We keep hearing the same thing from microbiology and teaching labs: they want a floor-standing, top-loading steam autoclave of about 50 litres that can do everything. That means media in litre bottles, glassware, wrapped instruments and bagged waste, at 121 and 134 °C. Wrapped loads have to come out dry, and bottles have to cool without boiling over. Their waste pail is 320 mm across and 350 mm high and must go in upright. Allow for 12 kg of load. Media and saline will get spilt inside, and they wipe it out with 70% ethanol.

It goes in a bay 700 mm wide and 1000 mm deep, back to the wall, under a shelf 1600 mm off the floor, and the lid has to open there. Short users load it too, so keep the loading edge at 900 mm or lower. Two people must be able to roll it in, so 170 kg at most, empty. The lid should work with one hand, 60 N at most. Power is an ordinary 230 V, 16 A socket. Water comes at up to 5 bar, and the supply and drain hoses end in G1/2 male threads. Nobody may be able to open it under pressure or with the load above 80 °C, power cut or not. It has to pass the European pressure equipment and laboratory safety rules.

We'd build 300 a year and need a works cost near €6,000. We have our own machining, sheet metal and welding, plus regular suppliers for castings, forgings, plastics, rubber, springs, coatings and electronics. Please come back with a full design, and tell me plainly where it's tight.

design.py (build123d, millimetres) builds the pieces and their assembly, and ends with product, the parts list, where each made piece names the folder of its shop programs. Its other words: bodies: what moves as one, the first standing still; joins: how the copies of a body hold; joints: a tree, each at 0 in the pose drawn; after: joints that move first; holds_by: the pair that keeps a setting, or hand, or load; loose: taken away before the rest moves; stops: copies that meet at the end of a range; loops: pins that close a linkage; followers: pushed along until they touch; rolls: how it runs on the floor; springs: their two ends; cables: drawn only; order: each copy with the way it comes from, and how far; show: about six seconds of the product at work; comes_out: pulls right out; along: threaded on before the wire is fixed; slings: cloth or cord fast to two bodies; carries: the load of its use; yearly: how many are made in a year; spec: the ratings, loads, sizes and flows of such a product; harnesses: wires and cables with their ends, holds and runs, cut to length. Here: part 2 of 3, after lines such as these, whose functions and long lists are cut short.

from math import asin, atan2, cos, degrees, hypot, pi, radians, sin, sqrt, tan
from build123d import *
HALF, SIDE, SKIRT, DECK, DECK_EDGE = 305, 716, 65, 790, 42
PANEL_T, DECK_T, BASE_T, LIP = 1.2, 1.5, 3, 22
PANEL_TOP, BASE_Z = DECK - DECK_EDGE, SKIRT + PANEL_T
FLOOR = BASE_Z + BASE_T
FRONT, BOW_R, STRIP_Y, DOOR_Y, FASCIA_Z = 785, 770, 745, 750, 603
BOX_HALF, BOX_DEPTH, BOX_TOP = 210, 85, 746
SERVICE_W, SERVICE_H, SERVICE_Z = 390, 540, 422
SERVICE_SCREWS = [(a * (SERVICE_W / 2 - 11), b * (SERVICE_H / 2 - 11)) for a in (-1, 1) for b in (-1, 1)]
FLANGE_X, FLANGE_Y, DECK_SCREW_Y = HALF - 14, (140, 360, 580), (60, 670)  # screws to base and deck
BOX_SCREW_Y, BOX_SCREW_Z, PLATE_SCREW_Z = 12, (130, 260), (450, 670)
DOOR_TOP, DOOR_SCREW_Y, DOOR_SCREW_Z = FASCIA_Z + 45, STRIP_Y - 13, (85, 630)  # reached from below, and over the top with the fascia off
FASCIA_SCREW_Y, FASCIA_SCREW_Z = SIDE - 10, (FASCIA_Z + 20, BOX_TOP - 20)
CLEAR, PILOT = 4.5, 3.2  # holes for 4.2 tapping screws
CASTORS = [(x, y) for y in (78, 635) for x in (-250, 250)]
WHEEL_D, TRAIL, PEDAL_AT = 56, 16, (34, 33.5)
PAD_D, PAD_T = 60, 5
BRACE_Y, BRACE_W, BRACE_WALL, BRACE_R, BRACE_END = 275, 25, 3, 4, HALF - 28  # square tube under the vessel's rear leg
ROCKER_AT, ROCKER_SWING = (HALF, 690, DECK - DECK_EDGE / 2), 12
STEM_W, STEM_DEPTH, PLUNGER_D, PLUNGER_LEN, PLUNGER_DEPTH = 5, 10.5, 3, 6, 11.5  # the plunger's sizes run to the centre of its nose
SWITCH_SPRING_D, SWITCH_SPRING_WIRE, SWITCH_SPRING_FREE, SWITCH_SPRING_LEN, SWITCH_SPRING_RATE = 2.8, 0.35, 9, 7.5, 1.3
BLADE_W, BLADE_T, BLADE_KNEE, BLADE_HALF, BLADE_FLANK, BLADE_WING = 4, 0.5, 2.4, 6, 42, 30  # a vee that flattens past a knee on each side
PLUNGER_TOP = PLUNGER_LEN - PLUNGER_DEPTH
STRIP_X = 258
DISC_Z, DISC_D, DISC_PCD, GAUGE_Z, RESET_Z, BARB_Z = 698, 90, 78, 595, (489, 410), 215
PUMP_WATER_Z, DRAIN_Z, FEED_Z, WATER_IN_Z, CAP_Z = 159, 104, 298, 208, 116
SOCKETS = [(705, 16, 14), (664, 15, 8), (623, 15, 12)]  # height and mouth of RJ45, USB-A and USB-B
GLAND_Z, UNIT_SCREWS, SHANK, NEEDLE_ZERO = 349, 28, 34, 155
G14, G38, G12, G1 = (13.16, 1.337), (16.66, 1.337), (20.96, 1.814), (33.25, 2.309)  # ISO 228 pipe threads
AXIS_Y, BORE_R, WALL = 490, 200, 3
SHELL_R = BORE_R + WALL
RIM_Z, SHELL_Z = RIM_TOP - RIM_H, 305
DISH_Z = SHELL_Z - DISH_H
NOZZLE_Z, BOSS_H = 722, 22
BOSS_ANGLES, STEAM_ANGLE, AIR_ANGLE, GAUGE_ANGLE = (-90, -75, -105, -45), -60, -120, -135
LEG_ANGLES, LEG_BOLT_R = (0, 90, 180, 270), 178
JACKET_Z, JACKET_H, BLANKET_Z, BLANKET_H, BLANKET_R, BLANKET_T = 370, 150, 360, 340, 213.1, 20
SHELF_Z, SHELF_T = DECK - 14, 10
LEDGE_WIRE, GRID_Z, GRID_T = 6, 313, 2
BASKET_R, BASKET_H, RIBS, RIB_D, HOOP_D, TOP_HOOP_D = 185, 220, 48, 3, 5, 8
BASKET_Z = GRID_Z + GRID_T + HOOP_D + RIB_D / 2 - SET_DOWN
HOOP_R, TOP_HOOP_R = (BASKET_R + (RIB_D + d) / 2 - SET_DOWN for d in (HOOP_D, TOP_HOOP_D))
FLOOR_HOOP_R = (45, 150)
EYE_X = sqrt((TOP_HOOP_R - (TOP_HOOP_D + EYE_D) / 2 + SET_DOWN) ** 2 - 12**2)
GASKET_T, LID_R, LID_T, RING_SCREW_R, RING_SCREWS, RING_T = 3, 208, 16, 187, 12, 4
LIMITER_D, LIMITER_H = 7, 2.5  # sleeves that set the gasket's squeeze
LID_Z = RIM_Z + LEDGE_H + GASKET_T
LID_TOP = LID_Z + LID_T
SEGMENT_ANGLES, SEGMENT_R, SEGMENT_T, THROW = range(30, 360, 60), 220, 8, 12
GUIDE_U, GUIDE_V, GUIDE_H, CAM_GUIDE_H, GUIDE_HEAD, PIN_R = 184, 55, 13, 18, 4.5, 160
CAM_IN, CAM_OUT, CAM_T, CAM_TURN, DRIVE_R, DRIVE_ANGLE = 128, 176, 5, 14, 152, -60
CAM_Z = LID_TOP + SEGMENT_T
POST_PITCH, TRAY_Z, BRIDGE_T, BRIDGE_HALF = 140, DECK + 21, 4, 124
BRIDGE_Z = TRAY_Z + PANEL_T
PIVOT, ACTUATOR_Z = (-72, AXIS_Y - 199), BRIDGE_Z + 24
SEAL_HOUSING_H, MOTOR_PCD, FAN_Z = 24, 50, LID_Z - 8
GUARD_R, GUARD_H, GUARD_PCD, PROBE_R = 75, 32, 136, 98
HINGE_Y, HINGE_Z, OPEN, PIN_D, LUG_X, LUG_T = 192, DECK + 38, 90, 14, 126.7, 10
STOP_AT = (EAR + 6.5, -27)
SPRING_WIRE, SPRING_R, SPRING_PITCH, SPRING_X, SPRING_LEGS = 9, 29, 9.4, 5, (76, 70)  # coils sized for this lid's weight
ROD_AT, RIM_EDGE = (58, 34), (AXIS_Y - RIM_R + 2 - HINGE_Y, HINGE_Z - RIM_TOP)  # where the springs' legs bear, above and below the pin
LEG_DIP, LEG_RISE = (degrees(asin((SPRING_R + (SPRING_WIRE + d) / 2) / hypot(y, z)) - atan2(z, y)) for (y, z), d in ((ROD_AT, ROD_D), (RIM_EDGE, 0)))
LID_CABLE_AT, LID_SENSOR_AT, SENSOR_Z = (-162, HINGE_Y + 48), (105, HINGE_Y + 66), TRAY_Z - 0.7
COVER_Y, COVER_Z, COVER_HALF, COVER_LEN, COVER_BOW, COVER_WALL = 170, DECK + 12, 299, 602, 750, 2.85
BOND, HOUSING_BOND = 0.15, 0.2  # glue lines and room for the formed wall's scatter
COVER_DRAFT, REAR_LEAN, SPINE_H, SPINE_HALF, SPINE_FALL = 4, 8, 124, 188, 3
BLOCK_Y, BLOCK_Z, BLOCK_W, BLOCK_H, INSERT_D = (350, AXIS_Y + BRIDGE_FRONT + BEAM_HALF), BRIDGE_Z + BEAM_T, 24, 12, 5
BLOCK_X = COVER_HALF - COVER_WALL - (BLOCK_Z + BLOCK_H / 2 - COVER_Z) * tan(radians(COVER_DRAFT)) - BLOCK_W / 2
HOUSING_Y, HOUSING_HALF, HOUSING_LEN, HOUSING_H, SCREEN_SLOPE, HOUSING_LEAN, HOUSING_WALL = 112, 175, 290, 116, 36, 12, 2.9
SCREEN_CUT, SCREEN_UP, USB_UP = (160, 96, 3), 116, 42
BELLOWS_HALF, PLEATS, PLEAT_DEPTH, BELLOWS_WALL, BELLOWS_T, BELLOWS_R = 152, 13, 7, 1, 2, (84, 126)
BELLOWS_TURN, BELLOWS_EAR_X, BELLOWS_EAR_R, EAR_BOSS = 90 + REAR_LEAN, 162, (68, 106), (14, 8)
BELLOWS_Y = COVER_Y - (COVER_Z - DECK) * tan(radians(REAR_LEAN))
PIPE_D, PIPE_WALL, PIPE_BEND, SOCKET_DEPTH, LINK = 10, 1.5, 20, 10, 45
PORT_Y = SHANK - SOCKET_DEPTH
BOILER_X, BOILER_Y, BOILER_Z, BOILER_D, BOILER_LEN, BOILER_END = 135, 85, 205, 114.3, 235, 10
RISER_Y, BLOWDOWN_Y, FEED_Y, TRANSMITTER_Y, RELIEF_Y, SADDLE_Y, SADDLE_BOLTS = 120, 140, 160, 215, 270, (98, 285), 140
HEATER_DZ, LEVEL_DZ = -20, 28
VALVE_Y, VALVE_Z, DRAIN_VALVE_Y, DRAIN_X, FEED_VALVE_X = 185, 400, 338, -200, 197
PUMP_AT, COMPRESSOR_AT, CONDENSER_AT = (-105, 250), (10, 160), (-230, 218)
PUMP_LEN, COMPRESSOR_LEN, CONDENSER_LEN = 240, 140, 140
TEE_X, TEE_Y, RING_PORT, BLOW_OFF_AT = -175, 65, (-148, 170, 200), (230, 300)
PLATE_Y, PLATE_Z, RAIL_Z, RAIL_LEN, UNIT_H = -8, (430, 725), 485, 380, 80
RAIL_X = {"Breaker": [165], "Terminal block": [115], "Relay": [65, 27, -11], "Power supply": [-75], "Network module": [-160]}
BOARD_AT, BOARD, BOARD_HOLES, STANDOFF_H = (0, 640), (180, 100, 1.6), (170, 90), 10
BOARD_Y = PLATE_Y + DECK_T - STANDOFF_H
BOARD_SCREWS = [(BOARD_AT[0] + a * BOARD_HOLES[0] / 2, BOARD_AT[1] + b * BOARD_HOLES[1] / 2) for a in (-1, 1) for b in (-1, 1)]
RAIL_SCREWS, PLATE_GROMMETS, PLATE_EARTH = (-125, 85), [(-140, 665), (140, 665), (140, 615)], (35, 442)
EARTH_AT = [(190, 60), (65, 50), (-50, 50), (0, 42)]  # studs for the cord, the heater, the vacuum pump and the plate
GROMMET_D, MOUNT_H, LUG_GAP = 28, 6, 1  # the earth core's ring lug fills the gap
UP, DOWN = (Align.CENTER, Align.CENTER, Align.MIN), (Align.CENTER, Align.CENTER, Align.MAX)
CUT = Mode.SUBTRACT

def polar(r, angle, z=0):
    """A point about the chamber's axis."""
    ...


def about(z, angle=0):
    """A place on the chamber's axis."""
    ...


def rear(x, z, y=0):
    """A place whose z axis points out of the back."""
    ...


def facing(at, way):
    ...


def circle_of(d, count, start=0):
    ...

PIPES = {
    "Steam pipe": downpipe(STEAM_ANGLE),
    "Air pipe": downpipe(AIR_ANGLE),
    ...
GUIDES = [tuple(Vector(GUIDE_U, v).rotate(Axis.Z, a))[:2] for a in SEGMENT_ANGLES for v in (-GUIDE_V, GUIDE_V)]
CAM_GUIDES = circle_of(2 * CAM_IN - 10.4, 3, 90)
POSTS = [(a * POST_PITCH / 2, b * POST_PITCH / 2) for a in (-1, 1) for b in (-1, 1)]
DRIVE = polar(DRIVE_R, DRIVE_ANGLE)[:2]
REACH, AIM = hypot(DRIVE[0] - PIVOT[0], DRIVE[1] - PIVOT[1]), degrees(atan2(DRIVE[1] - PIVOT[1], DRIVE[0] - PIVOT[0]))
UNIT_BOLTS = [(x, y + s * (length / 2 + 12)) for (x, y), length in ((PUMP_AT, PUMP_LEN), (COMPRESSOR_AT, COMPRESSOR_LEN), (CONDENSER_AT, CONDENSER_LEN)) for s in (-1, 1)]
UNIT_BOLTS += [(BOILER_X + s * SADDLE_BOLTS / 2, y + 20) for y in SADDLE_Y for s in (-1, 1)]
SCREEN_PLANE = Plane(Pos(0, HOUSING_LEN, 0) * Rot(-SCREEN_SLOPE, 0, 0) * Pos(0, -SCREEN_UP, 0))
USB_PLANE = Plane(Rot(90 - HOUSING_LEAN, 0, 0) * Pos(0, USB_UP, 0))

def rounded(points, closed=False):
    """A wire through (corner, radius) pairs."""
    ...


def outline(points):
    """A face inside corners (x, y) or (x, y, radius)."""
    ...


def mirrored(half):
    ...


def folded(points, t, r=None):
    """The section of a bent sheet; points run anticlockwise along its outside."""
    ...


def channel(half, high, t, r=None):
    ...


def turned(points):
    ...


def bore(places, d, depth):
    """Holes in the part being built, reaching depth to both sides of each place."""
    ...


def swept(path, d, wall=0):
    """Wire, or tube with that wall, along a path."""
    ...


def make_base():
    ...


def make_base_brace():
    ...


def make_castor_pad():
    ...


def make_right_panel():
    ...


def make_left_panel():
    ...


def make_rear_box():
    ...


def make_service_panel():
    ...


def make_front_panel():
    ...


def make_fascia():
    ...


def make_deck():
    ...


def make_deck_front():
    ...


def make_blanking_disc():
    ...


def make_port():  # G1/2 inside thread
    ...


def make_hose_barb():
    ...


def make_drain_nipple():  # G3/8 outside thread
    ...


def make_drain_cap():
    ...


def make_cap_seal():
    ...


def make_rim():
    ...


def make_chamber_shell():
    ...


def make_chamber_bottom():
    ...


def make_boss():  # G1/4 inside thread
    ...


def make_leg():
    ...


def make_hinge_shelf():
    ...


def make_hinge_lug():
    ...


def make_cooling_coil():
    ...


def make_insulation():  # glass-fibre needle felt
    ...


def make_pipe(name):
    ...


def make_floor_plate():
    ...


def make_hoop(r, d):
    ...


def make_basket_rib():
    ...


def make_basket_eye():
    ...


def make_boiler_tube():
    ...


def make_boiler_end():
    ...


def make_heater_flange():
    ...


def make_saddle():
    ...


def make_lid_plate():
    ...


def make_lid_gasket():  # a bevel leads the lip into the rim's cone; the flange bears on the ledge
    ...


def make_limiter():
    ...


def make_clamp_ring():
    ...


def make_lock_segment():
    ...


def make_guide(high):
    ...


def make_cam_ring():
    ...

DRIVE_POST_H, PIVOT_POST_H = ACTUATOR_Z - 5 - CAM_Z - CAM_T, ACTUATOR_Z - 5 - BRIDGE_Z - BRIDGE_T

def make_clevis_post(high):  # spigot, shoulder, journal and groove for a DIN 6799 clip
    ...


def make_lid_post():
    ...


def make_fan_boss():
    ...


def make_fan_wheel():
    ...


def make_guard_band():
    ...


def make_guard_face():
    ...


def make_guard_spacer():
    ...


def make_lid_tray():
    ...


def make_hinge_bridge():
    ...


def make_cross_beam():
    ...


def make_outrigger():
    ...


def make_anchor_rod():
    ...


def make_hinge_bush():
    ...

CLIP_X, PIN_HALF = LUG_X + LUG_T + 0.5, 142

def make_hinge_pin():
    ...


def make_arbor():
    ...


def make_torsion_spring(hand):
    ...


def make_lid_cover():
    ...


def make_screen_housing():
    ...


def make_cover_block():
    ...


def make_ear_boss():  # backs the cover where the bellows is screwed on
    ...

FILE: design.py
def bellows_body(inset):
    """Pleats that fan out from the deck to the back of the cover."""
    sections = []
    for k in range(2 * PLEATS + 1):
        part, valley = k / (2 * PLEATS), k % 2 == 0
        r = BELLOWS_R[0] + (BELLOWS_R[1] - BELLOWS_R[0]) * sin(radians(min(135 * part, 90))) ** 2 - PLEAT_DEPTH * valley - 1.4 * inset
        half = BELLOWS_HALF - 3 * valley - 1.2 * inset
        sections.append(Rot(-BELLOWS_TURN * part, 0, 0) * outline(mirrored([(half, -r), (half, 4 * inset - 24)])).outer_wire())
    return Solid.make_loft(sections, ruled=True)


BELLOWS_EARS = [Pos(s * BELLOWS_EAR_X, -BELLOWS_EAR_R[0]) for s in (-1, 1)]
BELLOWS_EARS += [Rot(-BELLOWS_TURN, 0, 0) * Pos(s * BELLOWS_EAR_X, -BELLOWS_EAR_R[1]) * Rot(180, 0, 0) for s in (-1, 1)]


def make_bellows():
    with BuildPart() as p:
        add(bellows_body(0))
        for ear, s in zip(BELLOWS_EARS, (1, -1, 1, -1)):
            with BuildSketch(ear), Locations((s * 8, 0)):
                RectangleRounded(32, 14, 5)
            extrude(amount=BELLOWS_T)
        add(bellows_body(BELLOWS_WALL), mode=CUT)
        bore(BELLOWS_EARS, CLEAR, BELLOWS_T)
    return p.part


# ---- Electrical plate


def make_electrical_plate():
    with BuildPart() as p:
        extrude(Plane.XY.offset(PLATE_Z[0]) * channel(BOX_HALF - PANEL_T, LIP - PLATE_Y, DECK_T), PLATE_Z[1] - PLATE_Z[0])
        bore([facing((0, BOX_SCREW_Y - PLATE_Y, z), (1, 0, 0)) for z in PLATE_SCREW_Z], CLEAR, HALF)
        bore([rear(x, RAIL_Z) for x in RAIL_SCREWS], PILOT, 2)
        bore([rear(x, z) for x, z in BOARD_SCREWS], 4.2, 2)
        bore([rear(x, z) for x, z in PLATE_GROMMETS], GROMMET_D, 2)
        bore([rear(*PLATE_EARTH)], 5, 2)
    return p.part


def make_control_board():
    with BuildPart() as p:
        Box(*BOARD, align=UP)
        with GridLocations(*BOARD_HOLES, 2, 2):
            Hole(1.6)
    return p.part


# ---- Bought parts


def make_screw(d, length, head, high):
    return turned([(0, -length), (d / 2, -length), (d / 2, 0), (head / 2, 0), (head / 2, high, min(high / 2, 1.5)), (0, high)])


def make_nut(d, flats, high):
    with BuildPart() as p:
        with BuildSketch():
            RegularPolygon(flats / 2, 6, major_radius=False)
            Circle(d / 2, mode=CUT)
        extrude(amount=high)
    return p.part


def make_lock_nut(d, flats, high, top):
    return make_nut(d, flats, high) + make_ring(d, flats - 1, top)


def make_ring(inside, outside, high):
    return turned([(inside / 2, 0), (outside / 2, 0), (outside / 2, high), (inside / 2, high)])


def stack(*steps):
    """A round body from (diameter, from, to) steps."""
    return turned([(0, steps[0][1]), *((d / 2, z) for d, a, b in steps for z in (a, b)), (0, steps[-1][2])])


def waterway(x, z, length):
    """A passage along y with a compression fitting at each end."""
    bore([rear(x, z)], 8, length / 2)
    bore([rear(x, z, s * length / 2) for s in (-1, 1)], PIPE_D, SOCKET_DEPTH)


def make_solenoid_valve():
    with BuildPart() as p:
        Box(26, 50, 26)
        add(stack((16, 13, 20), (34, 20, 58)))
        waterway(0, 0, 50)
    return p.part


def make_tee():
    with BuildPart() as p:
        Box(20, 50, 20)
        Box(25, 20, 20, align=(Align.MIN, Align.CENTER, Align.CENTER))
        waterway(0, 0, 50)
        bore([facing((25, 0, 0), (1, 0, 0))], 7, 25)
        bore([facing((25, 0, 0), (1, 0, 0))], PIPE_D, SOCKET_DEPTH)
    return p.part


def make_inline_unit(d, length):
    with BuildPart() as p:
        Cylinder(9, length, rotation=(90, 0, 0))
        Cylinder(d / 2, length - 24, rotation=(90, 0, 0))
        waterway(0, 0, length)
    return p.part


def foot_plate(width, length):
    Box(width, length + 44, BASE_T, align=UP)
    bore([(0, s * (length / 2 + 12)) for s in (-1, 1)], 6.6, BASE_T)


def make_vacuum_pump():
    with BuildPart() as p:
        foot_plate(80, PUMP_LEN)
        with Locations(rear(0, 62)):
            Cylinder(60, PUMP_LEN)
        with Locations((0, -30, 115)):
            Box(60, 70, 30, align=UP)
        for z in DRAIN_Z, PUMP_WATER_Z:
            bore([rear(0, z - FLOOR, -PUMP_LEN / 2)], PIPE_D, SOCKET_DEPTH)
            bore([rear(0, z - FLOOR, -PUMP_LEN / 2)], 8, 30)
        x, y, z = Vector(RING_PORT) - (*PUMP_AT, FLOOR)
        with Locations((x, y - 5, z + 11)):
            Box(22, 30, 62, align=DOWN)
        bore([rear(x, z, y + SOCKET_DEPTH)], PIPE_D, SOCKET_DEPTH)
        bore([rear(x, z, y)], 8, 14)
        bore([(x, y - 9, z - 35)], 6, 35)
        bore([rear(0, 62, 35 - PUMP_LEN / 2)], 90, 15)
    return p.part


def make_compressor():
    with BuildPart() as p:
        foot_plate(60, COMPRESSOR_LEN)
        with Locations(rear(0, 37)):
            Cylinder(35, COMPRESSOR_LEN)
        with Locations((0, 28 - COMPRESSOR_LEN / 2, 50)):
            Box(56, 56, 66, align=UP)
        bore([rear(0, 100, -COMPRESSOR_LEN / 2)], PIPE_D, SOCKET_DEPTH)
    return p.part


def make_condenser():
    with BuildPart() as p:
        foot_plate(16, CONDENSER_LEN)
        Box(90, CONDENSER_LEN, 110, align=UP)
        for x in -STRIP_X, DRAIN_X:
            waterway(x - CONDENSER_AT[0], PUMP_WATER_Z - FLOOR, CONDENSER_LEN)
    return p.part


def make_safety_valve():
    with BuildPart() as p:
        add(stack((G14[0], -10, 0), (22, 0, 40), (17, 40, 55)))
        bore([(0, 0, 55)], PIPE_D, SOCKET_DEPTH)
    return p.part


def make_heating_jacket():
    with BuildPart() as p:
        add(make_ring(2 * SHELL_R, 2 * SHELL_R + 6, JACKET_H))
        with Locations(rear(0, 40, -SHELL_R - 2)):
            Box(30, 24, 34, align=UP)
    return p.part


def make_load_probe():
    lead = [Vector(0, 0, -LID_T), Vector(0, 0, -42), *(Vector(PROBE_R + x, y, -42) for x, y in circle_of(2 * PROBE_R, 8, 180)[1:7])]
    return stack((G14[0], -LID_T, 0), (19, 0, 12), (10, 12, 42)) + swept(rounded(list(zip(lead, [0, 15] + [60] * 5 + [0]))), 4)


def make_gauge():
    with BuildPart() as p:
        add(stack((16, -SHANK, -20), (48, -20, 0), (55, 0, 5)))
        bore([(0, 0, 5)], 44, 3)
        bore([(0, 0, -SHANK)], PIPE_D, SOCKET_DEPTH)
        with Locations((0, 0, -PANEL_T)):
            Box(49.4, 6, 2, align=DOWN)  # panel clips
    return p.part


def make_gauge_dial():
    with BuildPart() as p:
        add(make_ring(3.1, 44, 1))
        with Locations((0, 0, 1)), PolarLocations(18, 13, NEEDLE_ZERO - 225, 292.5):  # half a bar a tick
            Box(4, 0.8, 0.6, mode=CUT)
    return p.part


def make_gauge_needle():
    with BuildPart() as p:
        extrude(outline([(-7, -1.5), (19, -0.4), (19, 0.4), (-7, 1.5)]), 1)
        add(stack((3, -1, 0), (6, 0, 1.5)))
    return p.part


def make_panel_unit(high, deep, mouth=None):
    """A thermostat or a socket, screwed to the back of the strip."""
    with BuildPart() as p:
        Box(UNIT_SCREWS + 8, high, deep, align=DOWN)
        bore([(s * UNIT_SCREWS / 2, 0) for s in (-1, 1)], 3, 7)
        if mouth:
            Box(mouth[0] + 2, mouth[1] + 2, 2, align=UP)
            Box(*mouth, 24, mode=CUT)
        else:
            bore([(0, 0)], 9.1, 5)
    return p.part


def blade_track():
    """The contact blade's face, from tip to tip."""
    root = -PLUNGER_DEPTH - PLUNGER_D / 2 / cos(radians(BLADE_FLANK))
    knee = root + BLADE_KNEE * tan(radians(BLADE_FLANK))
    tip = knee + (BLADE_HALF - BLADE_KNEE) * tan(radians(BLADE_WING))
    return [(BLADE_HALF, tip), (BLADE_KNEE, knee, BLADE_T), (0, root, BLADE_T), (-BLADE_KNEE, knee, BLADE_T), (-BLADE_HALF, tip)]


def make_contact_blade():
    with BuildPart() as p:
        extrude(Plane.XZ * folded(blade_track(), BLADE_T), BLADE_W / 2, both=True)
    return p.part


def make_switch_plunger():
    with BuildPart() as p:
        Cylinder(PLUNGER_D / 2, PLUNGER_LEN, align=UP)
        Sphere(PLUNGER_D / 2)
    return p.part


def make_rocker_frame():
    stop = Vector(STEM_W / 2, -STEM_DEPTH).rotate(Axis.Z, ROCKER_SWING).X
    with BuildPart() as p:
        Box(26, 16, 2, align=UP)
        Box(22.8, 12.8, 18, align=DOWN)
        with Locations((0, 0, -DECK_T)):
            Box(24, 5, 2, align=DOWN)  # panel clips
        Box(20, 10.4, 14, mode=CUT)
        bore([rear(0, 0)], 2.1, 6)
        with BuildSketch(Plane.XZ):  # a well whose walls stop the rocker's stem
            add(outline([*blade_track(), (-BLADE_HALF, 0), (BLADE_HALF, 0)]))
            Rectangle(2 * stop, 36, mode=Mode.INTERSECT)
        extrude(amount=STEM_W / 2 + 0.5, both=True, mode=CUT)
        add(make_contact_blade(), mode=CUT)
    return p.part


def make_rocker():
    with BuildPart() as p:
        extrude(Plane.XZ * outline([(-8.5, -3), (8.5, -3), (8.5, 6), (0, 4), (-8.5, 6)]), 5, both=True)
        Cylinder(1, 11.8, rotation=(90, 0, 0))
        Box(STEM_W, STEM_W, STEM_DEPTH, align=DOWN)  # the stem guides spring and plunger
        with Locations((0, 0, PLUNGER_TOP + SWITCH_SPRING_LEN)):
            Cylinder(PLUNGER_D / 2 + 0.05, SWITCH_SPRING_LEN + PLUNGER_LEN, align=DOWN, mode=CUT)
    return p.part


def make_castor():
    with BuildPart() as p:
        extrude(Plane.XZ * outline([(-12, BASE_Z - 7), (-10, 14, 10), (TRAIL + 24, 14, 14), (TRAIL + 24, BASE_Z - 7, 20)]), 8, both=True)
        with Locations(rear(*PEDAL_AT)):
            Box(14, 14, 6.2, mode=CUT)
        bore([rear(*PEDAL_AT)], 3.1, 9)
        bore([rear(TRAIL, WHEEL_D / 2)], 8.1, 9)
        bore([(0, 0, BASE_Z)], 10.1, 27)
    return p.part


def make_brake_pedal():
    with BuildPart() as p:
        extrude(Rot(0, 0, -90) * outline(mirrored([(3, -3), (3, 13), (7, 13), (7, 26, 3)])), 2, both=True)
        Cylinder(1.5, 15, rotation=(90, 0, 0))
    return p.part


def make_twin_wheel():
    half = [(4, 8.2), (WHEEL_D / 2, 8.2, 2), (WHEEL_D / 2, 24, 3), (23, 24), (22, 22.5), (0, 25)]
    return turned(half + [(p[0], -p[1], *p[2:]) for p in half[::-1]])


def make_fan_motor():
    with BuildPart() as p:
        add(stack((60, 0, 4), (40, 4, 70)))
        bore(circle_of(MOTOR_PCD, 3), CLEAR, 4)
        bore([(0, 0)], 8.1, 40)
    return p.part


def make_fan_shaft():
    with BuildPart() as p:
        add(stack((6, -9, 0), (8, 0, LID_TOP + SEAL_HOUSING_H + 40 - FAN_Z)))
        with Locations((4.5, 0)):
            Box(4, 6, 9, align=DOWN, mode=CUT)
    return p.part


def make_actuator():
    with BuildPart() as p:
        with Locations((8, 0)):
            Box(34, 18, 10)
        with Locations((66, 0)):
            Box(100, 30, 30)
        with Locations((56, 28)):
            Cylinder(14, 70, rotation=(0, 90, 0))
        bore([(0, 0)], 10, 6)
        bore([facing((116, 0, 0), (1, 0, 0))], 12.1, 85)
    return p.part


def make_actuator_rod():
    with BuildPart() as p:
        Cylinder(9, 10)
        with Locations((-10, 0)):
            Box(12, 10, 10)
        with Locations(facing((-14, 0, 0), (-1, 0, 0))):
            Cylinder(6, 76, align=UP)
        bore([(0, 0)], 10, 6)
    return p.part


def make_touch_screen():
    with BuildPart() as p:
        with BuildSketch():
            RectangleRounded(SCREEN_CUT[0] + 10, SCREEN_CUT[1] + 10, 3)
        extrude(amount=1.5)
        Box(SCREEN_CUT[0] - 3, SCREEN_CUT[1] - 3, 20, align=DOWN)
        with Locations((0, 0, 1)):
            Box(154, 88, 1, align=UP, mode=CUT)
    return p.part


def make_capped_socket():
    with BuildPart() as p:
        add(stack((20, -22, 0), (29, 0, 4), (25, 4, 11)))
        with Locations((0, 1, 3)):
            Box(10, 36, 6, align=UP)
    return p.part


def make_din_rail():  # EN 60715, 35 x 7.5
    with BuildPart() as p:
        extrude(Plane.YZ * outline(mirrored([(13.5, 0), (13.5, 6.5), (17.5, 6.5), (17.5, 7.5), (12.5, 7.5), (12.5, 1)])), RAIL_LEN / 2, both=True)
        bore([(x, 0) for x in RAIL_SCREWS], CLEAR, 1)
    return p.part


def make_rail_unit(width, deep):
    with BuildPart() as p:
        extrude(Plane.YZ * outline(mirrored([(17.5, 7.5), (17.5, 6.5), (16.9, 6.5), (16.9, 4), (UNIT_H / 2, 4), (UNIT_H / 2, deep - 12), (22, deep - 12), (22, deep)])), width / 2, both=True)
    return p.part


def make_tie_mount():
    with BuildPart() as p:
        Box(20, 20, 2, align=UP)
        Box(10, 8, MOUNT_H, align=UP)
        with Locations((0, 0, 3)):
            Box(5, 10, 2, mode=CUT)
    return p.part


def make_grommet():
    return stack((GROMMET_D + 3, -DECK_T - 2, -DECK_T), (GROMMET_D, -DECK_T, 0), (GROMMET_D + 4, 0, 2)) - Cylinder(11, 10)


def make_bottle():  # GL45, 1000 ml
    return turned([(0, 0), (50.5, 0, 8), (50.5, 150, 30), (22, 195), (22, 225), (15, 225), (15, 195), (47, 148, 28), (47, 5, 5), (0, 5)])


def make_bottle_cap():
    return turned([(22, -22), (27, -22), (27, 3, 2), (0, 3), (0, 0), (22, 0)])


# ---- Places
X, Y, Z, NX, NY, NZ = [1, 0, 0], [0, 1, 0], [0, 0, 1], [-1, 0, 0], [0, -1, 0], [0, 0, -1]
FLIP = Rot(180, 0, 0)
COVER = Pos(0, COVER_Y, COVER_Z)
HOUSING = COVER * Pos(0, 0, SPINE_H) * Rot(-SPINE_FALL, 0, 0) * Pos(0, HOUSING_Y, HOUSING_BOND)
SCREEN, USB = HOUSING * SCREEN_PLANE.offset(BOND).location, HOUSING * USB_PLANE.offset(BOND).location
BELLOWS = Pos(0, BELLOWS_Y, DECK)
COVER_PILOTS = [COVER.inverse() * BELLOWS * ear for ear in BELLOWS_EARS[2:]]
ACTUATOR = Pos(*PIVOT, ACTUATOR_Z) * Rot(0, 0, AIM)
ROCKER = Pos(ROCKER_AT) * Rot(0, 90, 0)
BOSSES = [about(NOZZLE_Z, a) * facing((SHELL_R, 0, 0), (1, 0, 0)) for a in BOSS_ANGLES] + [Pos(BOILER_X, y, BOILER_Z + BOILER_D / 2) for y in (RELIEF_Y, TRANSMITTER_Y)]
MOUTHS = [boss * Pos(0, 0, BOSS_H) for boss in BOSSES]
PORTS = [(-STRIP_X, PUMP_WATER_Z), (-STRIP_X, DRAIN_Z), (STRIP_X, FEED_Z), (STRIP_X, WATER_IN_Z)]
VALVES = {"steam": Pos(BOILER_X, VALVE_Y, VALVE_Z), "air": Pos(-BOILER_X, VALVE_Y, VALVE_Z), "water": Pos(STRIP_X, VALVE_Y, WATER_IN_Z),
          "drain": Pos(DRAIN_X, DRAIN_VALVE_Y, PUMP_WATER_Z), "ring": Pos(-STRIP_X, DRAIN_VALVE_Y, PUMP_WATER_Z), "fill": Pos(FEED_VALVE_X, FEED_Y, FEED_Z) * Rot(0, 0, 90)}
LINKS = [VALVES[name].position - (0, LINK + 15) for name in ("air", "drain", "ring")] + [Vector(STRIP_X, PORT_Y, FEED_Z)]
FEED_PUMP_AT, FILTER_AT = (STRIP_X, PORT_Y + LINK + 25, FEED_Z), (-BOILER_X, VALVE_Y - LINK - 30, VALVE_Z)
MOTOR_Z, HEATER_Y = LID_TOP + SEAL_HOUSING_H, BOILER_Y - BOILER_END
RING_Z = LID_Z - LIMITER_H
BOTTLES = [about(BASKET_Z + RIB_D / 2) * Pos(at) for at in circle_of(250, 6)]
SIDES = (-1, 1)
PEDALS = [(x + PEDAL_AT[0], y, PEDAL_AT[1]) for x, y in CASTORS[2:]]
CLINCHED = [rear(x, SERVICE_Z + z, PANEL_T - BOX_DEPTH) * FLIP for x, z in SERVICE_SCREWS] + [Pos(s * (FLANGE_X - 4), y, FLOOR) for s in SIDES for y in FLANGE_Y]
EARTHS = [(Pos(*at, FLOOR), BASE_T) for at in EARTH_AT] + [(rear(*PLATE_EARTH, PLATE_Y + DECK_T) * FLIP, DECK_T)]  # face and its sheet's thickness
BLOCKS = [Pos(s * BLOCK_X, y, BLOCK_Z) * Rot(0, 0, 90 - 90 * s) for s in SIDES for y in BLOCK_Y]


def on_hinge(x, y=0, z=0):
    return Plane.YZ.offset(x).location * Pos(HINGE_Y + y, HINGE_Z + z)


def on_rail(name):
    return [rear(x, RAIL_Z, PLATE_Y) for x in RAIL_X[name]]


def laid(name):
    return Pos(PIPES[name][0]) * make_pipe(name)


def copies(piece, places):
    return [place * piece for place in places]


SHEET_SCREWS = {
    "rail": [rear(x, RAIL_Z, PLATE_Y - 1) for x in RAIL_SCREWS],
    "box": [facing((s * (BOX_HALF - t), BOX_SCREW_Y, z), (-s, 0, 0)) for s in SIDES for t, heights in ((PANEL_T, BOX_SCREW_Z), (PANEL_T + DECK_T, PLATE_SCREW_Z)) for z in heights],
    "front": [facing((s * (BOX_HALF - PANEL_T), DOOR_SCREW_Y, z), (-s, 0, 0)) for s in SIDES for z in DOOR_SCREW_Z],
    "fascia": [facing((s * (HALF + PANEL_T), FASCIA_SCREW_Y, z), (s, 0, 0)) for s in SIDES for z in FASCIA_SCREW_Z],
    "deck": [Pos(s * FLANGE_X, y, PANEL_TOP - PANEL_T) * FLIP for s in SIDES for y in DECK_SCREW_Y],
    "bellows": [BELLOWS * ear * Pos(0, 0, BELLOWS_T) for ear in BELLOWS_EARS],
}

PLATE_BACK, INSIDE = PLATE_Y + DECK_T, HALF - PANEL_T
MOUNTS = {  # adhesive tie mounts: what they stick to, where, its normal, the loom's way and radius
    "l1": ("Deck", (LID_CABLE_AT[0], 130, DECK - DECK_T), NZ, Y, 4), "l2": ("Lid tray", (-222, HINGE_Y + 8, BRIDGE_Z), Z, NX, 4),
    "l3": ("Lid tray", (-205, 300, BRIDGE_Z), Z, X, 4), "l4": ("Hinge bridge", (BRIDGE_T - BRIDGE_HALF, 400, HINGE_Z + 18), X, Y, 4),
    "s1": ("Deck", (140, 110, DECK - DECK_T), NZ, Y, 3.5),
    "s2": ("Deck", (262, 330, DECK - DECK_T), NZ, Y, 2), "s3": ("Deck", (245, 600, DECK - DECK_T), NZ, Y, 2),
    "p1": ("Electrical plate", (140, PLATE_BACK, 530), Y, NZ, 4), "p2": ("Left panel", (-INSIDE, 200, 380), X, NZ, 2),
}

if __name__ == "__main__":
    assembly = Compound(children=[
        Pos(0, 0, BASE_Z) * make_base(),  # Base-1
        Pos(0, BRACE_Y, BASE_Z - BRACE_W / 2) * make_base_brace(),  # Base brace-1
        *copies(make_castor_pad(), [Pos(*at, FLOOR) for at in CASTORS]),  # Castor pad
        *copies(stack((10, -27, -7), (26, -7, 0), (10, 0, 25)), [Pos(*at, BASE_Z) for at in CASTORS]),  # Castor stem
        *copies(make_castor(), [Pos(at) for at in CASTORS]),  # Castor
        *copies(make_twin_wheel(), [rear(x + TRAIL, WHEEL_D / 2, y) for x, y in CASTORS]),  # Twin wheel
        *copies(make_brake_pedal(), [Pos(at) for at in PEDALS]),  # Brake pedal
        *copies(make_lock_nut(10, 16, 8.4, 11.4), [Pos(*at, FLOOR + PAD_T) for at in CASTORS]),  # Castor nut
        *copies(stack((5, 0, 16)), [face * Pos(0, 0, -t) for face, t in EARTHS]),  # Earth stud
        *copies(make_ring(5.3, 10, 0.6), [face * Pos(0, 0, LUG_GAP) for face, _ in EARTHS]),  # Toothed washer
        *copies(make_nut(5, 8, 4.7), [face * Pos(0, 0, LUG_GAP + 0.6) for face, _ in EARTHS]),  # Earth nut
        Location() * make_left_panel(),  # Left panel-1
        Location() * make_right_panel(),  # Right panel-1
        Pos(0, -BOX_DEPTH, SERVICE_Z) * make_rear_box(),  # Rear box-1
        rear(0, SERVICE_Z, -BOX_DEPTH) * make_service_panel(),  # Service panel-1
        *copies(make_ring(5, 8.7, 2) + make_ring(5, 6.4, -0.9), CLINCHED),  # Clinch nut
        *copies(make_screw(5, 10, 9.5, 3.7), [rear(x, SERVICE_Z + z, -BOX_DEPTH - DECK_T) for x, z in SERVICE_SCREWS]),  # Service screw
        *copies(make_screw(5, 10, 9.5, 3.7), [Pos(s * (FLANGE_X - 4), y, SKIRT) * FLIP for s in SIDES for y in FLANGE_Y]),  # Base screw
        Pos(0, 0, SKIRT) * make_front_panel(),  # Front panel-1
        Pos(0, 0, FASCIA_Z) * make_fascia(),  # Fascia-1
        Pos(0, 0, DECK) * make_deck(),  # Deck-1
        Pos(0, FRONT - BOW_R, PANEL_TOP) * make_deck_front(),  # Deck front-1
        *copies(make_screw(4.2, 9.5, 8, 3.5), sum(SHEET_SCREWS.values(), [])),  # Sheet screw
        rear(-STRIP_X, DISC_Z) * make_blanking_disc(),  # Blanking disc-1
        *copies(make_screw(2.9, 9.5, 5.5, 2.4), [rear(x - STRIP_X, DISC_Z + z, -4) for x, z in circle_of(DISC_PCD, 3, 90)]),  # Disc screw
        rear(-STRIP_X, GAUGE_Z) * make_gauge(),  # Gauge-1
        rear(-STRIP_X, GAUGE_Z, -2) * make_gauge_dial(),  # Gauge dial-1
        rear(-STRIP_X, GAUGE_Z, -3) * Rot(0, 0, NEEDLE_ZERO) * make_gauge_needle(),  # Gauge needle-1
        *copies(make_panel_unit(36, 38), [rear(-STRIP_X, z, PANEL_T) for z in RESET_Z]),  # Thermostat
        *copies(stack((9, -3, 5)), [rear(-STRIP_X, z, PANEL_T) for z in RESET_Z]),  # Reset button
        rear(STRIP_X, SOCKETS[0][0], PANEL_T) * make_panel_unit(22, 30, SOCKETS[0][1:]),  # Network socket-1
        rear(STRIP_X, SOCKETS[1][0], PANEL_T) * make_panel_unit(22, 30, SOCKETS[1][1:]),  # USB socket-1
        rear(STRIP_X, SOCKETS[2][0], PANEL_T) * make_panel_unit(22, 30, SOCKETS[2][1:]),  # Printer socket-1
        *copies(make_screw(3, 6, 5.6, 2.4), [rear(x + s * UNIT_SCREWS / 2, z) for x, z in [(-STRIP_X, z) for z in RESET_Z] + [(STRIP_X, k[0]) for k in SOCKETS] for s in SIDES]),  # Unit screw
        *copies(make_port(), [rear(*at) for at in PORTS]),  # Port
        rear(-STRIP_X, BARB_Z) * make_hose_barb(),  # Hose barb-1
        rear(STRIP_X, CAP_Z) * make_drain_nipple(),  # Drain nipple-1
        rear(STRIP_X, CAP_Z, -10) * make_drain_cap(),  # Drain cap-1
        rear(STRIP_X, CAP_Z, -23) * make_cap_seal(),  # Cap seal-1
        rear(STRIP_X, GLAND_Z) * (stack((16, -8, 0), (21, 0, 20), (17, 20, 25)) - Cylinder(4.5, 60)),  # Cord gland-1
        *copies(make_nut(20, 30, 10), [rear(*at, PANEL_T) * FLIP for at in PORTS] + [USB * Pos(0, 0, -HOUSING_WALL - BOND) * FLIP]),  # Port nut
        *copies(make_nut(16, 24, 8), [rear(*at, PANEL_T) * FLIP for at in ((-STRIP_X, BARB_Z), (STRIP_X, CAP_Z), (STRIP_X, GLAND_Z))]),  # Gland nut
        ROCKER * make_rocker_frame(),  # Lid switch-1
        ROCKER * make_rocker(),  # Rocker-1
        ROCKER * make_contact_blade(),  # Contact blade-1
        ROCKER * Pos(0, 0, -PLUNGER_DEPTH) * make_switch_plunger(),  # Switch plunger-1
        ROCKER * Pos(0, 0, PLUNGER_TOP) * make_ring(SWITCH_SPRING_D - 2 * SWITCH_SPRING_WIRE, SWITCH_SPRING_D, SWITCH_SPRING_LEN),  # Switch spring-1
        about(RIM_Z) * make_rim(),  # Rim-1
        about(SHELL_Z) * make_chamber_shell(),  # Chamber shell-1
        about(DISH_Z) * make_chamber_bottom(),  # Chamber bottom-1
        *copies(make_boss(), BOSSES),  # Boss
        *copies(make_leg(), [about(FLOOR, a) for a in LEG_ANGLES]),  # Leg
        *copies(make_screw(8, 20, 13, 8), [Pos(polar(LEG_BOLT_R, a, BASE_Z)) * FLIP for a in LEG_ANGLES]),  # Leg screw
        *copies(make_lock_nut(8, 13, 6.8, 9.2), [Pos(polar(LEG_BOLT_R, a, FLOOR + 5)) for a in LEG_ANGLES]),  # Leg nut
        Pos(0, 0, SHELF_Z) * make_hinge_shelf(),  # Hinge shelf-1
        *copies(make_hinge_lug(), [on_hinge(-LUG_X - LUG_T), on_hinge(LUG_X)]),  # Hinge lug
        about(0) * make_cooling_coil(),  # Cooling coil-1
        about(JACKET_Z) * make_heating_jacket(),  # Heating jacket-1
        about(BLANKET_Z) * make_insulation(),  # Insulation-1
        about(GRID_Z - LEDGE_WIRE / 2) * make_hoop(BORE_R - LEDGE_WIRE / 2, LEDGE_WIRE),  # Support hoop-1
        about(GRID_Z) * make_floor_plate(),  # Floor plate-1
        *copies(make_basket_rib(), [about(BASKET_Z, 360 * k / RIBS) for k in range(RIBS)]),  # Basket rib
        *copies(make_hoop(HOOP_R, HOOP_D), [about(BASKET_Z + BASKET_H * k / 5) for k in range(1, 5)]),  # Basket hoop
        about(BASKET_Z + BASKET_H) * make_hoop(TOP_HOOP_R, TOP_HOOP_D),  # Top hoop-1
        about(GRID_Z + GRID_T + HOOP_D / 2) * make_hoop(FLOOR_HOOP_R[0], HOOP_D),  # Inner hoop-1
        about(GRID_Z + GRID_T + HOOP_D / 2) * make_hoop(FLOOR_HOOP_R[1], HOOP_D),  # Foot hoop-1
        *copies(make_basket_eye(), [about(BASKET_Z + BASKET_H) * Pos(s * EYE_X, 0) for s in SIDES]),  # Basket eye
        *copies(make_bottle(), BOTTLES),  # Bottle
        *copies(make_bottle_cap(), [at * Pos(0, 0, 225) for at in BOTTLES]),  # Bottle cap
        Pos(BOILER_X, BOILER_Y, BOILER_Z) * make_boiler_tube(),  # Boiler tube-1
        rear(BOILER_X, BOILER_Z, BOILER_Y + BOILER_LEN + BOILER_END) * make_boiler_end(),  # Boiler end-1
        rear(BOILER_X, BOILER_Z, BOILER_Y) * make_heater_flange(),  # Heater flange-1
        *copies(make_saddle(), [Pos(BOILER_X, y, FLOOR) for y in SADDLE_Y]),  # Saddle
        rear(BOILER_X, BOILER_Z + HEATER_DZ, HEATER_Y) * stack((28, -225, -12), (G1[0], -12, 0), (46, 0, 28)),  # Heater-1
        rear(BOILER_X, BOILER_Z + LEVEL_DZ, HEATER_Y) * stack((4, -70, -10), (G14[0], -10, 0), (19, 0, 20)),  # Level probe-1
        *copies(make_safety_valve(), [MOUTHS[0], MOUTHS[4]]),  # Safety valve
        *copies(stack((G14[0], -10, 0), (22, 0, 45)), [MOUTHS[1], MOUTHS[5]]),  # Pressure sensor
        MOUTHS[3] * stack((G14[0], -10, 0), (19, 0, 15), (30, 15, 45)),  # Pressure switch-1
        MOUTHS[2] * stack((4, -25, -10), (G14[0], -10, 0), (19, 0, 25)),  # Chamber probe-1
        *copies(make_solenoid_valve(), VALVES.values()),  # Solenoid valve
        Pos(TEE_X, TEE_Y, DRAIN_Z) * Rot(0, 0, 90) * make_tee(),  # Tee-1
        Pos(FEED_PUMP_AT) * make_inline_unit(44, 70),  # Feed pump-1
        Pos(FILTER_AT) * make_inline_unit(56, 50),  # Air filter-1
        Pos(*PUMP_AT, FLOOR) * make_vacuum_pump(),  # Vacuum pump-1
        Pos(*COMPRESSOR_AT, FLOOR) * make_compressor(),  # Compressor-1
        Pos(*CONDENSER_AT, FLOOR) * make_condenser(),  # Condenser-1
        *copies(make_screw(6, 16, 10, 6), [Pos(*at, FLOOR + BASE_T) for at in UNIT_BOLTS]),  # Plant screw
        *copies(make_lock_nut(6, 10, 5.2, 7), [Pos(*at, BASE_Z) * FLIP for at in UNIT_BOLTS]),  # Plant nut
        laid("Steam pipe"),  # Steam pipe-1
        laid("Air pipe"),  # Air pipe-1
        laid("Gauge pipe"),  # Gauge pipe-1

        laid("Drain pipe"),  # Drain pipe-1
        laid("Riser pipe"),  # Riser pipe-1
        laid("Feed pipe"),  # Feed pipe-1
        laid("Delivery pipe"),  # Delivery pipe-1
        laid("Blowoff pipe"),  # Blowoff pipe-1
        laid("Ring water pipe"),  # Ring water pipe-1
        laid("Outfall pipe"),  # Outfall pipe-1
        laid("Blowdown pipe"),  # Blowdown pipe-1
        laid("Suction pipe"),  # Suction pipe-1
        laid("Discharge pipe"),  # Discharge pipe-1
        laid("Compressor pipe"),  # Compressor pipe-1
        laid("Relief pipe"),  # Relief pipe-1
        laid("Water inlet pipe"),  # Water inlet pipe-1
        laid("Condenser pipe"),  # Condenser pipe-1
        *copies(make_pipe("Link pipe"), [Pos(at) for at in LINKS]),  # Link pipe
        about(LID_Z) * make_lid_plate(),  # Lid plate-1
        about(LID_Z) * make_lid_gasket(),  # Lid gasket-1
        about(RING_Z) * make_clamp_ring(),  # Clamp ring-1
        *copies(make_limiter(), [about(RING_Z) * Pos(at) for at in circle_of(2 * RING_SCREW_R, RING_SCREWS)]),  # Limiter
        *copies(make_screw(4, 12, 7.6, 2.2), [about(RING_Z - RING_T) * Pos(at) * FLIP for at in circle_of(2 * RING_SCREW_R, RING_SCREWS)]),  # Ring screw
        *copies(make_lid_post(), [about(LID_TOP) * Pos(at) for at in POSTS]),  # Lid post
        about(MOTOR_Z) * make_fan_boss(),  # Fan boss-1
        about(MOTOR_Z - 6) * make_ring(8, 18, 6),  # Shaft seal-1
        about(MOTOR_Z) * make_fan_motor(),  # Fan motor-1
        about(FAN_Z) * make_fan_shaft(),  # Fan shaft-1
        *copies(make_screw(4, 12, 7, 4), [about(MOTOR_Z + 4) * Pos(at) for at in circle_of(MOTOR_PCD, 3)]),  # Motor screw
        about(FAN_Z) * make_fan_wheel(),  # Fan wheel-1
        about(FAN_Z - PANEL_T) * FLIP * make_lock_nut(6, 10, 4.5, 6),  # Fan nut-1
        about(LID_Z - GUARD_H) * make_guard_band(),  # Guard band-1
        about(LID_Z - GUARD_H) * make_guard_face(),  # Guard face-1
        *copies(make_guard_spacer(), [about(LID_Z - GUARD_H) * Pos(at) for at in circle_of(GUARD_PCD, 3, 15)]),  # Guard spacer
        *copies(make_screw(4, 40, 7.6, 2.2), [about(LID_Z - GUARD_H - PANEL_T) * Pos(at) * FLIP for at in circle_of(GUARD_PCD, 3, 15)]),  # Guard screw
        about(LID_TOP) * Pos(-PROBE_R, 0) * make_load_probe(),  # Load probe-1
        *copies(make_lock_segment(), [about(LID_TOP, a) for a in SEGMENT_ANGLES]),  # Lock segment
        *copies(stack((8, 0, 14)), [Pos(polar(PIN_R, a, LID_TOP + 0.5)) for a in SEGMENT_ANGLES]),  # Cam pin
        *copies(make_guide(GUIDE_H), [about(LID_TOP) * Pos(at) for at in GUIDES]),  # Segment guide
        *copies(make_screw(6, 20, 10, 6), [about(LID_TOP + GUIDE_H) * Pos(at) for at in GUIDES]),  # Guide screw
        about(CAM_Z) * make_cam_ring(),  # Cam ring-1
        *copies(make_guide(CAM_GUIDE_H), [about(LID_TOP) * Pos(at) for at in CAM_GUIDES]),  # Cam guide
        *copies(make_screw(6, 25, 10, 6), [about(LID_TOP + CAM_GUIDE_H) * Pos(at) for at in CAM_GUIDES]),  # Cam screw
        Pos(*DRIVE, CAM_Z + CAM_T) * make_clevis_post(DRIVE_POST_H),  # Drive post-1
        Pos(*PIVOT, BRIDGE_Z + BRIDGE_T) * make_clevis_post(PIVOT_POST_H),  # Pivot post-1
        ACTUATOR * make_actuator(),  # Actuator-1
        ACTUATOR * Pos(REACH, 0) * make_actuator_rod(),  # Actuator rod-1
        *copies(make_ring(8, 10, 10), [ACTUATOR * Pos(x, 0, -5) for x in (0, REACH)]),  # Eye bush
        *copies(make_ring(6, 12, 0.7), [Pos(*at, ACTUATOR_Z + 5.35) for at in (DRIVE, PIVOT)]),  # Post clip
        about(TRAY_Z) * make_lid_tray(),  # Lid tray-1
        about(BRIDGE_Z) * make_hinge_bridge(),  # Hinge bridge-1
        Pos(0, BLOCK_Y[1], BRIDGE_Z) * make_cross_beam(),  # Cross beam-1
        *copies(make_outrigger(), [Pos(0, BLOCK_Y[0], BRIDGE_Z) * Rot(0, 0, a) for a in (180, 0)]),  # Outrigger
        *copies(make_screw(8, 20, 13, 8), [about(BRIDGE_Z + BRIDGE_T) * Pos(at) for at in POSTS]),  # Bridge screw
        on_hinge(0, *ROD_AT) * make_anchor_rod(),  # Anchor rod-1
        *copies(make_hinge_bush(), [on_hinge(-BRIDGE_HALF) * FLIP, on_hinge(BRIDGE_HALF)]),  # Hinge bush
        on_hinge(0) * make_hinge_pin(),  # Hinge pin-1
        *copies(make_ring(12, 23, 1.3), [on_hinge(-CLIP_X) * FLIP, on_hinge(CLIP_X)]),  # Hinge clip
        on_hinge(0) * make_arbor(),  # Arbor-1
        Pos(-SPRING_X, HINGE_Y, HINGE_Z) * Rot(LEG_RISE, 0, 0) * Rot(0, -90, 180) * make_torsion_spring(1),  # Left torsion spring-1
        Pos(SPRING_X, HINGE_Y, HINGE_Z) * Rot(LEG_RISE, 0, 0) * Rot(0, -90, 180) * make_torsion_spring(-1),  # Right torsion spring-1
        *copies(make_screw(8, 10, 13, 8), [on_hinge(-LUG_X, *STOP_AT), on_hinge(LUG_X, *STOP_AT) * FLIP]),  # Stop screw
        Pos(*LID_SENSOR_AT, SENSOR_Z) * stack((8, -50, 0)),  # Lid sensor-1
        Pos(*LID_SENSOR_AT, SHELF_Z) * FLIP * make_nut(8, 13, 4),  # Sensor nut-1
        COVER * make_lid_cover(),  # Lid cover-1
        *copies(make_cover_block(), BLOCKS),  # Cover block
        *copies(make_ring(4, INSERT_D, -8), [at * FLIP for at in BLOCKS]),  # Cover insert
        *copies(make_screw(4, 8, 7.6, 2.2), [at * Pos(0, 0, TRAY_Z - BLOCK_Z) * FLIP for at in BLOCKS]),  # Cover screw
        *copies(make_ear_boss(), [BELLOWS * ear * FLIP * Pos(0, 0, COVER_WALL + BOND) for ear in BELLOWS_EARS if ear.position.Z > 1]),  # Ear boss
        HOUSING * make_screen_housing(),  # Screen housing-1
        SCREEN * make_touch_screen(),  # Touch screen-1
        SCREEN * Pos(0, 0, 1) * Box(154, 88, 0.5, align=UP),  # Screen face-1
        USB * make_capped_socket(),  # Capped socket-1
        BELLOWS * make_bellows(),  # Bellows-1
        Pos(0, PLATE_Y, 0) * make_electrical_plate(),  # Electrical plate-1
        rear(0, RAIL_Z, PLATE_Y) * make_din_rail(),  # DIN rail-1
        *copies(make_rail_unit(36, 68), on_rail("Breaker")),  # Breaker
        *copies(make_rail_unit(52, 52), on_rail("Terminal block")),  # Terminal block
        *copies(make_rail_unit(30, 68), on_rail("Relay")),  # Relay
        *copies(make_rail_unit(90, 60), on_rail("Power supply")),  # Power supply
        *copies(make_rail_unit(60, 60), on_rail("Network module")),  # Network module
        *copies(make_ring(3, 4.2, STANDOFF_H), [rear(*at, PLATE_Y + DECK_T) for at in BOARD_SCREWS]),  # Standoff
        rear(*BOARD_AT, BOARD_Y) * make_control_board(),  # Control board-1
        *copies(make_screw(3, 6, 5.6, 2.4), [rear(*at, BOARD_Y - BOARD[2]) for at in BOARD_SCREWS]),  # Board screw
        *copies(make_grommet(), [rear(*at, PLATE_Y) for at in PLATE_GROMMETS] + [Pos(*LID_CABLE_AT, DECK)]),  # Grommet
        *copies(make_tie_mount(), [Plane(at, tuple(way), tuple(normal)).location for _, at, normal, way, _ in MOUNTS.values()]),  # Tie mount
    ])

# ---- The product
STEEL, BLUE, BLACK = "stainless steel", "#0a8fe6", "black plastic"
MADE = [
    ("stainless steel 304", STEEL, ["Base", "Left panel", "Right panel", "Rear box", "Service panel", "Front panel", "Deck", "Deck front", "Leg", "Hinge shelf", "Hinge lug",
                                    "Saddle", "Lid post", "Lock segment", "Cam ring",
                                    "Drive post", "Pivot post", "Lid tray", "Hinge bridge", "Anchor rod", "Hinge pin", "Cross beam", "Outrigger", "Castor pad", "Base brace"]),
    ("stainless steel 316L", STEEL, ["Rim", "Chamber shell", "Chamber bottom", "Boss", "Cooling coil", "Support hoop", "Floor plate", "Boiler tube", "Boiler end", "Heater flange",
                                     "Lid plate", "Basket rib", "Basket hoop", "Top hoop", "Inner hoop", "Foot hoop", "Basket eye", "Clamp ring", "Limiter", "Fan boss", "Fan wheel", "Guard band", "Guard face", "Guard spacer", "Port", "Hose barb", "Drain nipple", *PIPES]),
    ("steel DC01", BLUE + " paint", ["Fascia"]),
    ("galvanised steel DX51D", "zinc steel", ["Electrical plate"]),
    ("spring steel", "zinc steel", ["Left torsion spring", "Right torsion spring"]),
    ("phosphor bronze", "bronze", ["Segment guide", "Cam guide", "Hinge bush"]),
    ("ABS", BLUE + " plastic", ["Lid cover", "Screen housing", "Cover block", "Ear boss"]),
    ("acetal (POM)", "#e2e4dc plastic", ["Blanking disc"]),
    ("aluminium 6061-T6", "aluminium", ["Arbor"]),
    ("PVDF", "white plastic", ["Drain cap"]),
    ("silicone", "#dfe3e6 rubber", ["Lid gasket", "Cap seal"]),
    ("rubber EPDM", "black rubber", ["Bellows"]),
    ("felt", "white felt", ["Insulation"]),  # chloride-free glass-fibre felt
    ("FR4", "green plastic", ["Control board"]),
]
STANDARD = {  # screws into the steel of the lid and its hinge are set with high-temperature thread lock
    "Castor nut": "ISO7040 M10", "Earth stud": "STUD M5x16", "Earth nut": "ISO4032 M5", "Clinch nut": "CLINCH M5", "Service screw": "ISO7045 M5x10",
    "Base screw": "ISO7045 M5x10", "Sheet screw": "TAPPING 4.2x9.5", "Disc screw": "TAPPING 2.9x9.5", "Unit screw": "ISO7045 M3x6", "Board screw": "ISO7045 M3x6",
    "Port nut": "ISO4035 M20x1.5", "Gland nut": "ISO4035 M16x1.5", "Leg screw": "ISO4762 M8x20", "Plant screw": "ISO4762 M6x16", "Ring screw": "ISO7380 M4x12",
    "Motor screw": "ISO4762 M4x12", "Leg nut": "ISO7040 M8", "Plant nut": "ISO7040 M6", "Guard screw": "ISO7380 M4x40", "Guide screw": "ISO4762 M6x20",
    "Cam screw": "ISO4762 M6x25", "Post clip": "DIN6799 6", "Bridge screw": "ISO4762 M8x20 with thread lock", "Hinge clip": "DIN6799 12", "Stop screw": "ISO4762 M8x10",
    "Standoff": "STANDOFF M3x10", "Cover screw": "ISO7380 M4x8", "Sensor nut": "ISO4035 M8x1", "Cord gland": "GLAND M16",
}


def thread(size, start, end, male=True, x=0):
    return [{"male": male, "d": size[0], "pitch": size[1], "from": [x, 0, start], "to": [x, 0, end]}]


def unit(name, finish, grams, threads=(), **more):
    return {"bought": name, "finish": finish, "grams": grams, "threads": list(threads), **more}


UNIT_THREADS = [t for s in SIDES for t in thread((3, 0.5), 0, -7, False, s * UNIT_SCREWS / 2)]
CASTOR, GAUGE, CUT_OUT = "metal-bodied twin-wheel swivel castor 56 mm, M10 x 25 stem, 100 kg, the front pair with brake", "panel pressure gauge 50 mm, -1 to 5 bar", "manual-reset safety thermostat cut-out 230 V 16 A"
MOTOR, RAM = "fan motor 24 V 20 W, class H, stainless shaft", "linear actuator 24 V 15 W, 40 mm, 300 N, self-locking, with settable end switches for 1 A"
SWITCH = f"snap-in rocker switch (on)-off-(on) 24 V, 3.5 N, its plunger on a spring of {SWITCH_SPRING_RATE} N/mm, free length {SWITCH_SPRING_FREE} mm"
DISPLAY = "7 inch touch display 24 V 5 W"
BOUGHT = {  # units with a G thread seat on their own sealing washers, which are left undrawn
    "Cover insert": {"bought": "INSERT M4x8"},
    "Toothed washer": unit("toothed lock washer DIN 6798 A 5.3", "zinc steel", 0.3),
    "Eye bush": unit("sintered bronze bush 8 x 10 x 10", "bronze", 2, material="phosphor bronze"),
    "Fan nut": unit("all-metal lock nut ISO 7042 M6", STEEL, 3, thread((6, 1), 0, 6, False), material="stainless steel 316"),
    "Cam pin": unit("half-length grooved pin ISO 8741 8 x 14", STEEL, 5.5, material="stainless steel 420"),
    "Castor stem": unit(CASTOR, "zinc steel", 60, thread((10, 1.5), 0, 25)),
    "Castor": unit(CASTOR, "dark grey paint", 200),
    "Brake pedal": unit(CASTOR, "#b0283c plastic", 3),
    "Twin wheel": unit(CASTOR, "grey plastic", 90),
    "Gauge": unit(GAUGE, BLACK, 90),
    "Gauge dial": unit(GAUGE, "white plastic", 4),
    "Gauge needle": unit(GAUGE, BLACK, 0.2),
    "Thermostat": unit(CUT_OUT, "zinc steel", 70, UNIT_THREADS),
    "Reset button": unit(CUT_OUT, "#8c2a1e plastic", 1),
    "Network socket": unit("RJ45 panel coupler", "dark grey plastic", 15, UNIT_THREADS),
    "USB socket": unit("USB-A panel coupler", "white plastic", 15, UNIT_THREADS),
    "Printer socket": unit("USB-B panel coupler", "dark grey plastic", 15, UNIT_THREADS),
    "Capped socket": unit("USB-A panel socket M20 with sealing cap", BLACK, 20, thread((20, 1.5), 0, -22)),
    "Lid switch": unit(SWITCH, BLACK, 6),
    "Rocker": unit(SWITCH, BLACK, 1),
    "Contact blade": unit(SWITCH, "bronze", 0.3, material="phosphor bronze"),
    "Switch plunger": unit(SWITCH, "white plastic", 0.1, material="acetal (POM)"),
    "Switch spring": unit(SWITCH, STEEL, 0.1, material="spring steel"),
    "Heating jacket": unit("self-adhesive silicone heating band 230 V 400 W, with 135 C control thermostat and bulb pocket", "#b5482e rubber", 700, material="silicone"),
    "Heater": unit("screw-in immersion heater G1 230 V 2800 W, with gasket and bulb pocket", STEEL, 650, thread(G1, 0, -12)),
    "Level probe": unit("conductive level probe G1/4", STEEL, 50, thread(G14, 0, -10)),
    "Safety valve": unit("steam safety valve G1/4, 2.7 bar", STEEL, 120, thread(G14, 0, -10)),
    "Pressure sensor": unit("pressure transmitter G1/4, 0 to 5 bar absolute, 4-20 mA, rated to 150 C", STEEL, 90, thread(G14, 0, -10)),
    "Pressure switch": unit("pressure switch G1/4 for vacuum to 5 bar, opens above 0.05 bar, 24 V 3 A, rated to 150 C", STEEL, 110, thread(G14, 0, -10)),
    "Chamber probe": unit("Pt100 probe G1/4", STEEL, 50, thread(G14, 0, -10)),
    "Load probe": unit("flexible Pt100 probe with G1/4 gland", "white rubber", 70, thread(G14, 0, -LID_T), material="silicone"),
    "Lid sensor": unit("inductive proximity sensor M8, range 2 mm, three-wire PNP, 24 V, rated to 140 C", STEEL, 20, thread((8, 1), 0, -50)),
    "Solenoid valve": unit("stainless solenoid valve 2/2 normally closed, tight both ways to 6 bar, 150 C, 24 V 8 W, 10 mm compression ends", STEEL, 320),
    "Tee": unit("stainless union tee, 10 mm compression ends", STEEL, 110),
    "Feed pump": unit("solenoid feed pump 24 V 20 W with check valve, 10 mm compression ends", "#b03020 plastic", 400),
    "Air filter": unit("sterile air filter 0.2 um, in line, 10 mm compression ends", "white plastic", 60),
    "Vacuum pump": unit("water-ring vacuum pump 230 V 250 W with check valve and thermal motor protector", "#39608c paint", 7500),
    "Compressor": unit("oil-free air compressor 24 V 48 W", "aluminium", 1500),
    "Condenser": unit("brazed stainless plate condenser, 10 mm compression ends", STEEL, 1600),
    "Shaft seal": unit("PTFE double-lip rotary shaft seal 8x18x6 in a stainless case, vacuum to 10 bar", STEEL, 4, material="PTFE"),
    "Fan motor": unit(MOTOR, "black paint", 380),
    "Fan shaft": unit(MOTOR, STEEL, 40, thread((6, 1), 0, -9)),
    "Actuator": unit(RAM, "aluminium", 400),
    "Actuator rod": unit(RAM, STEEL, 60),
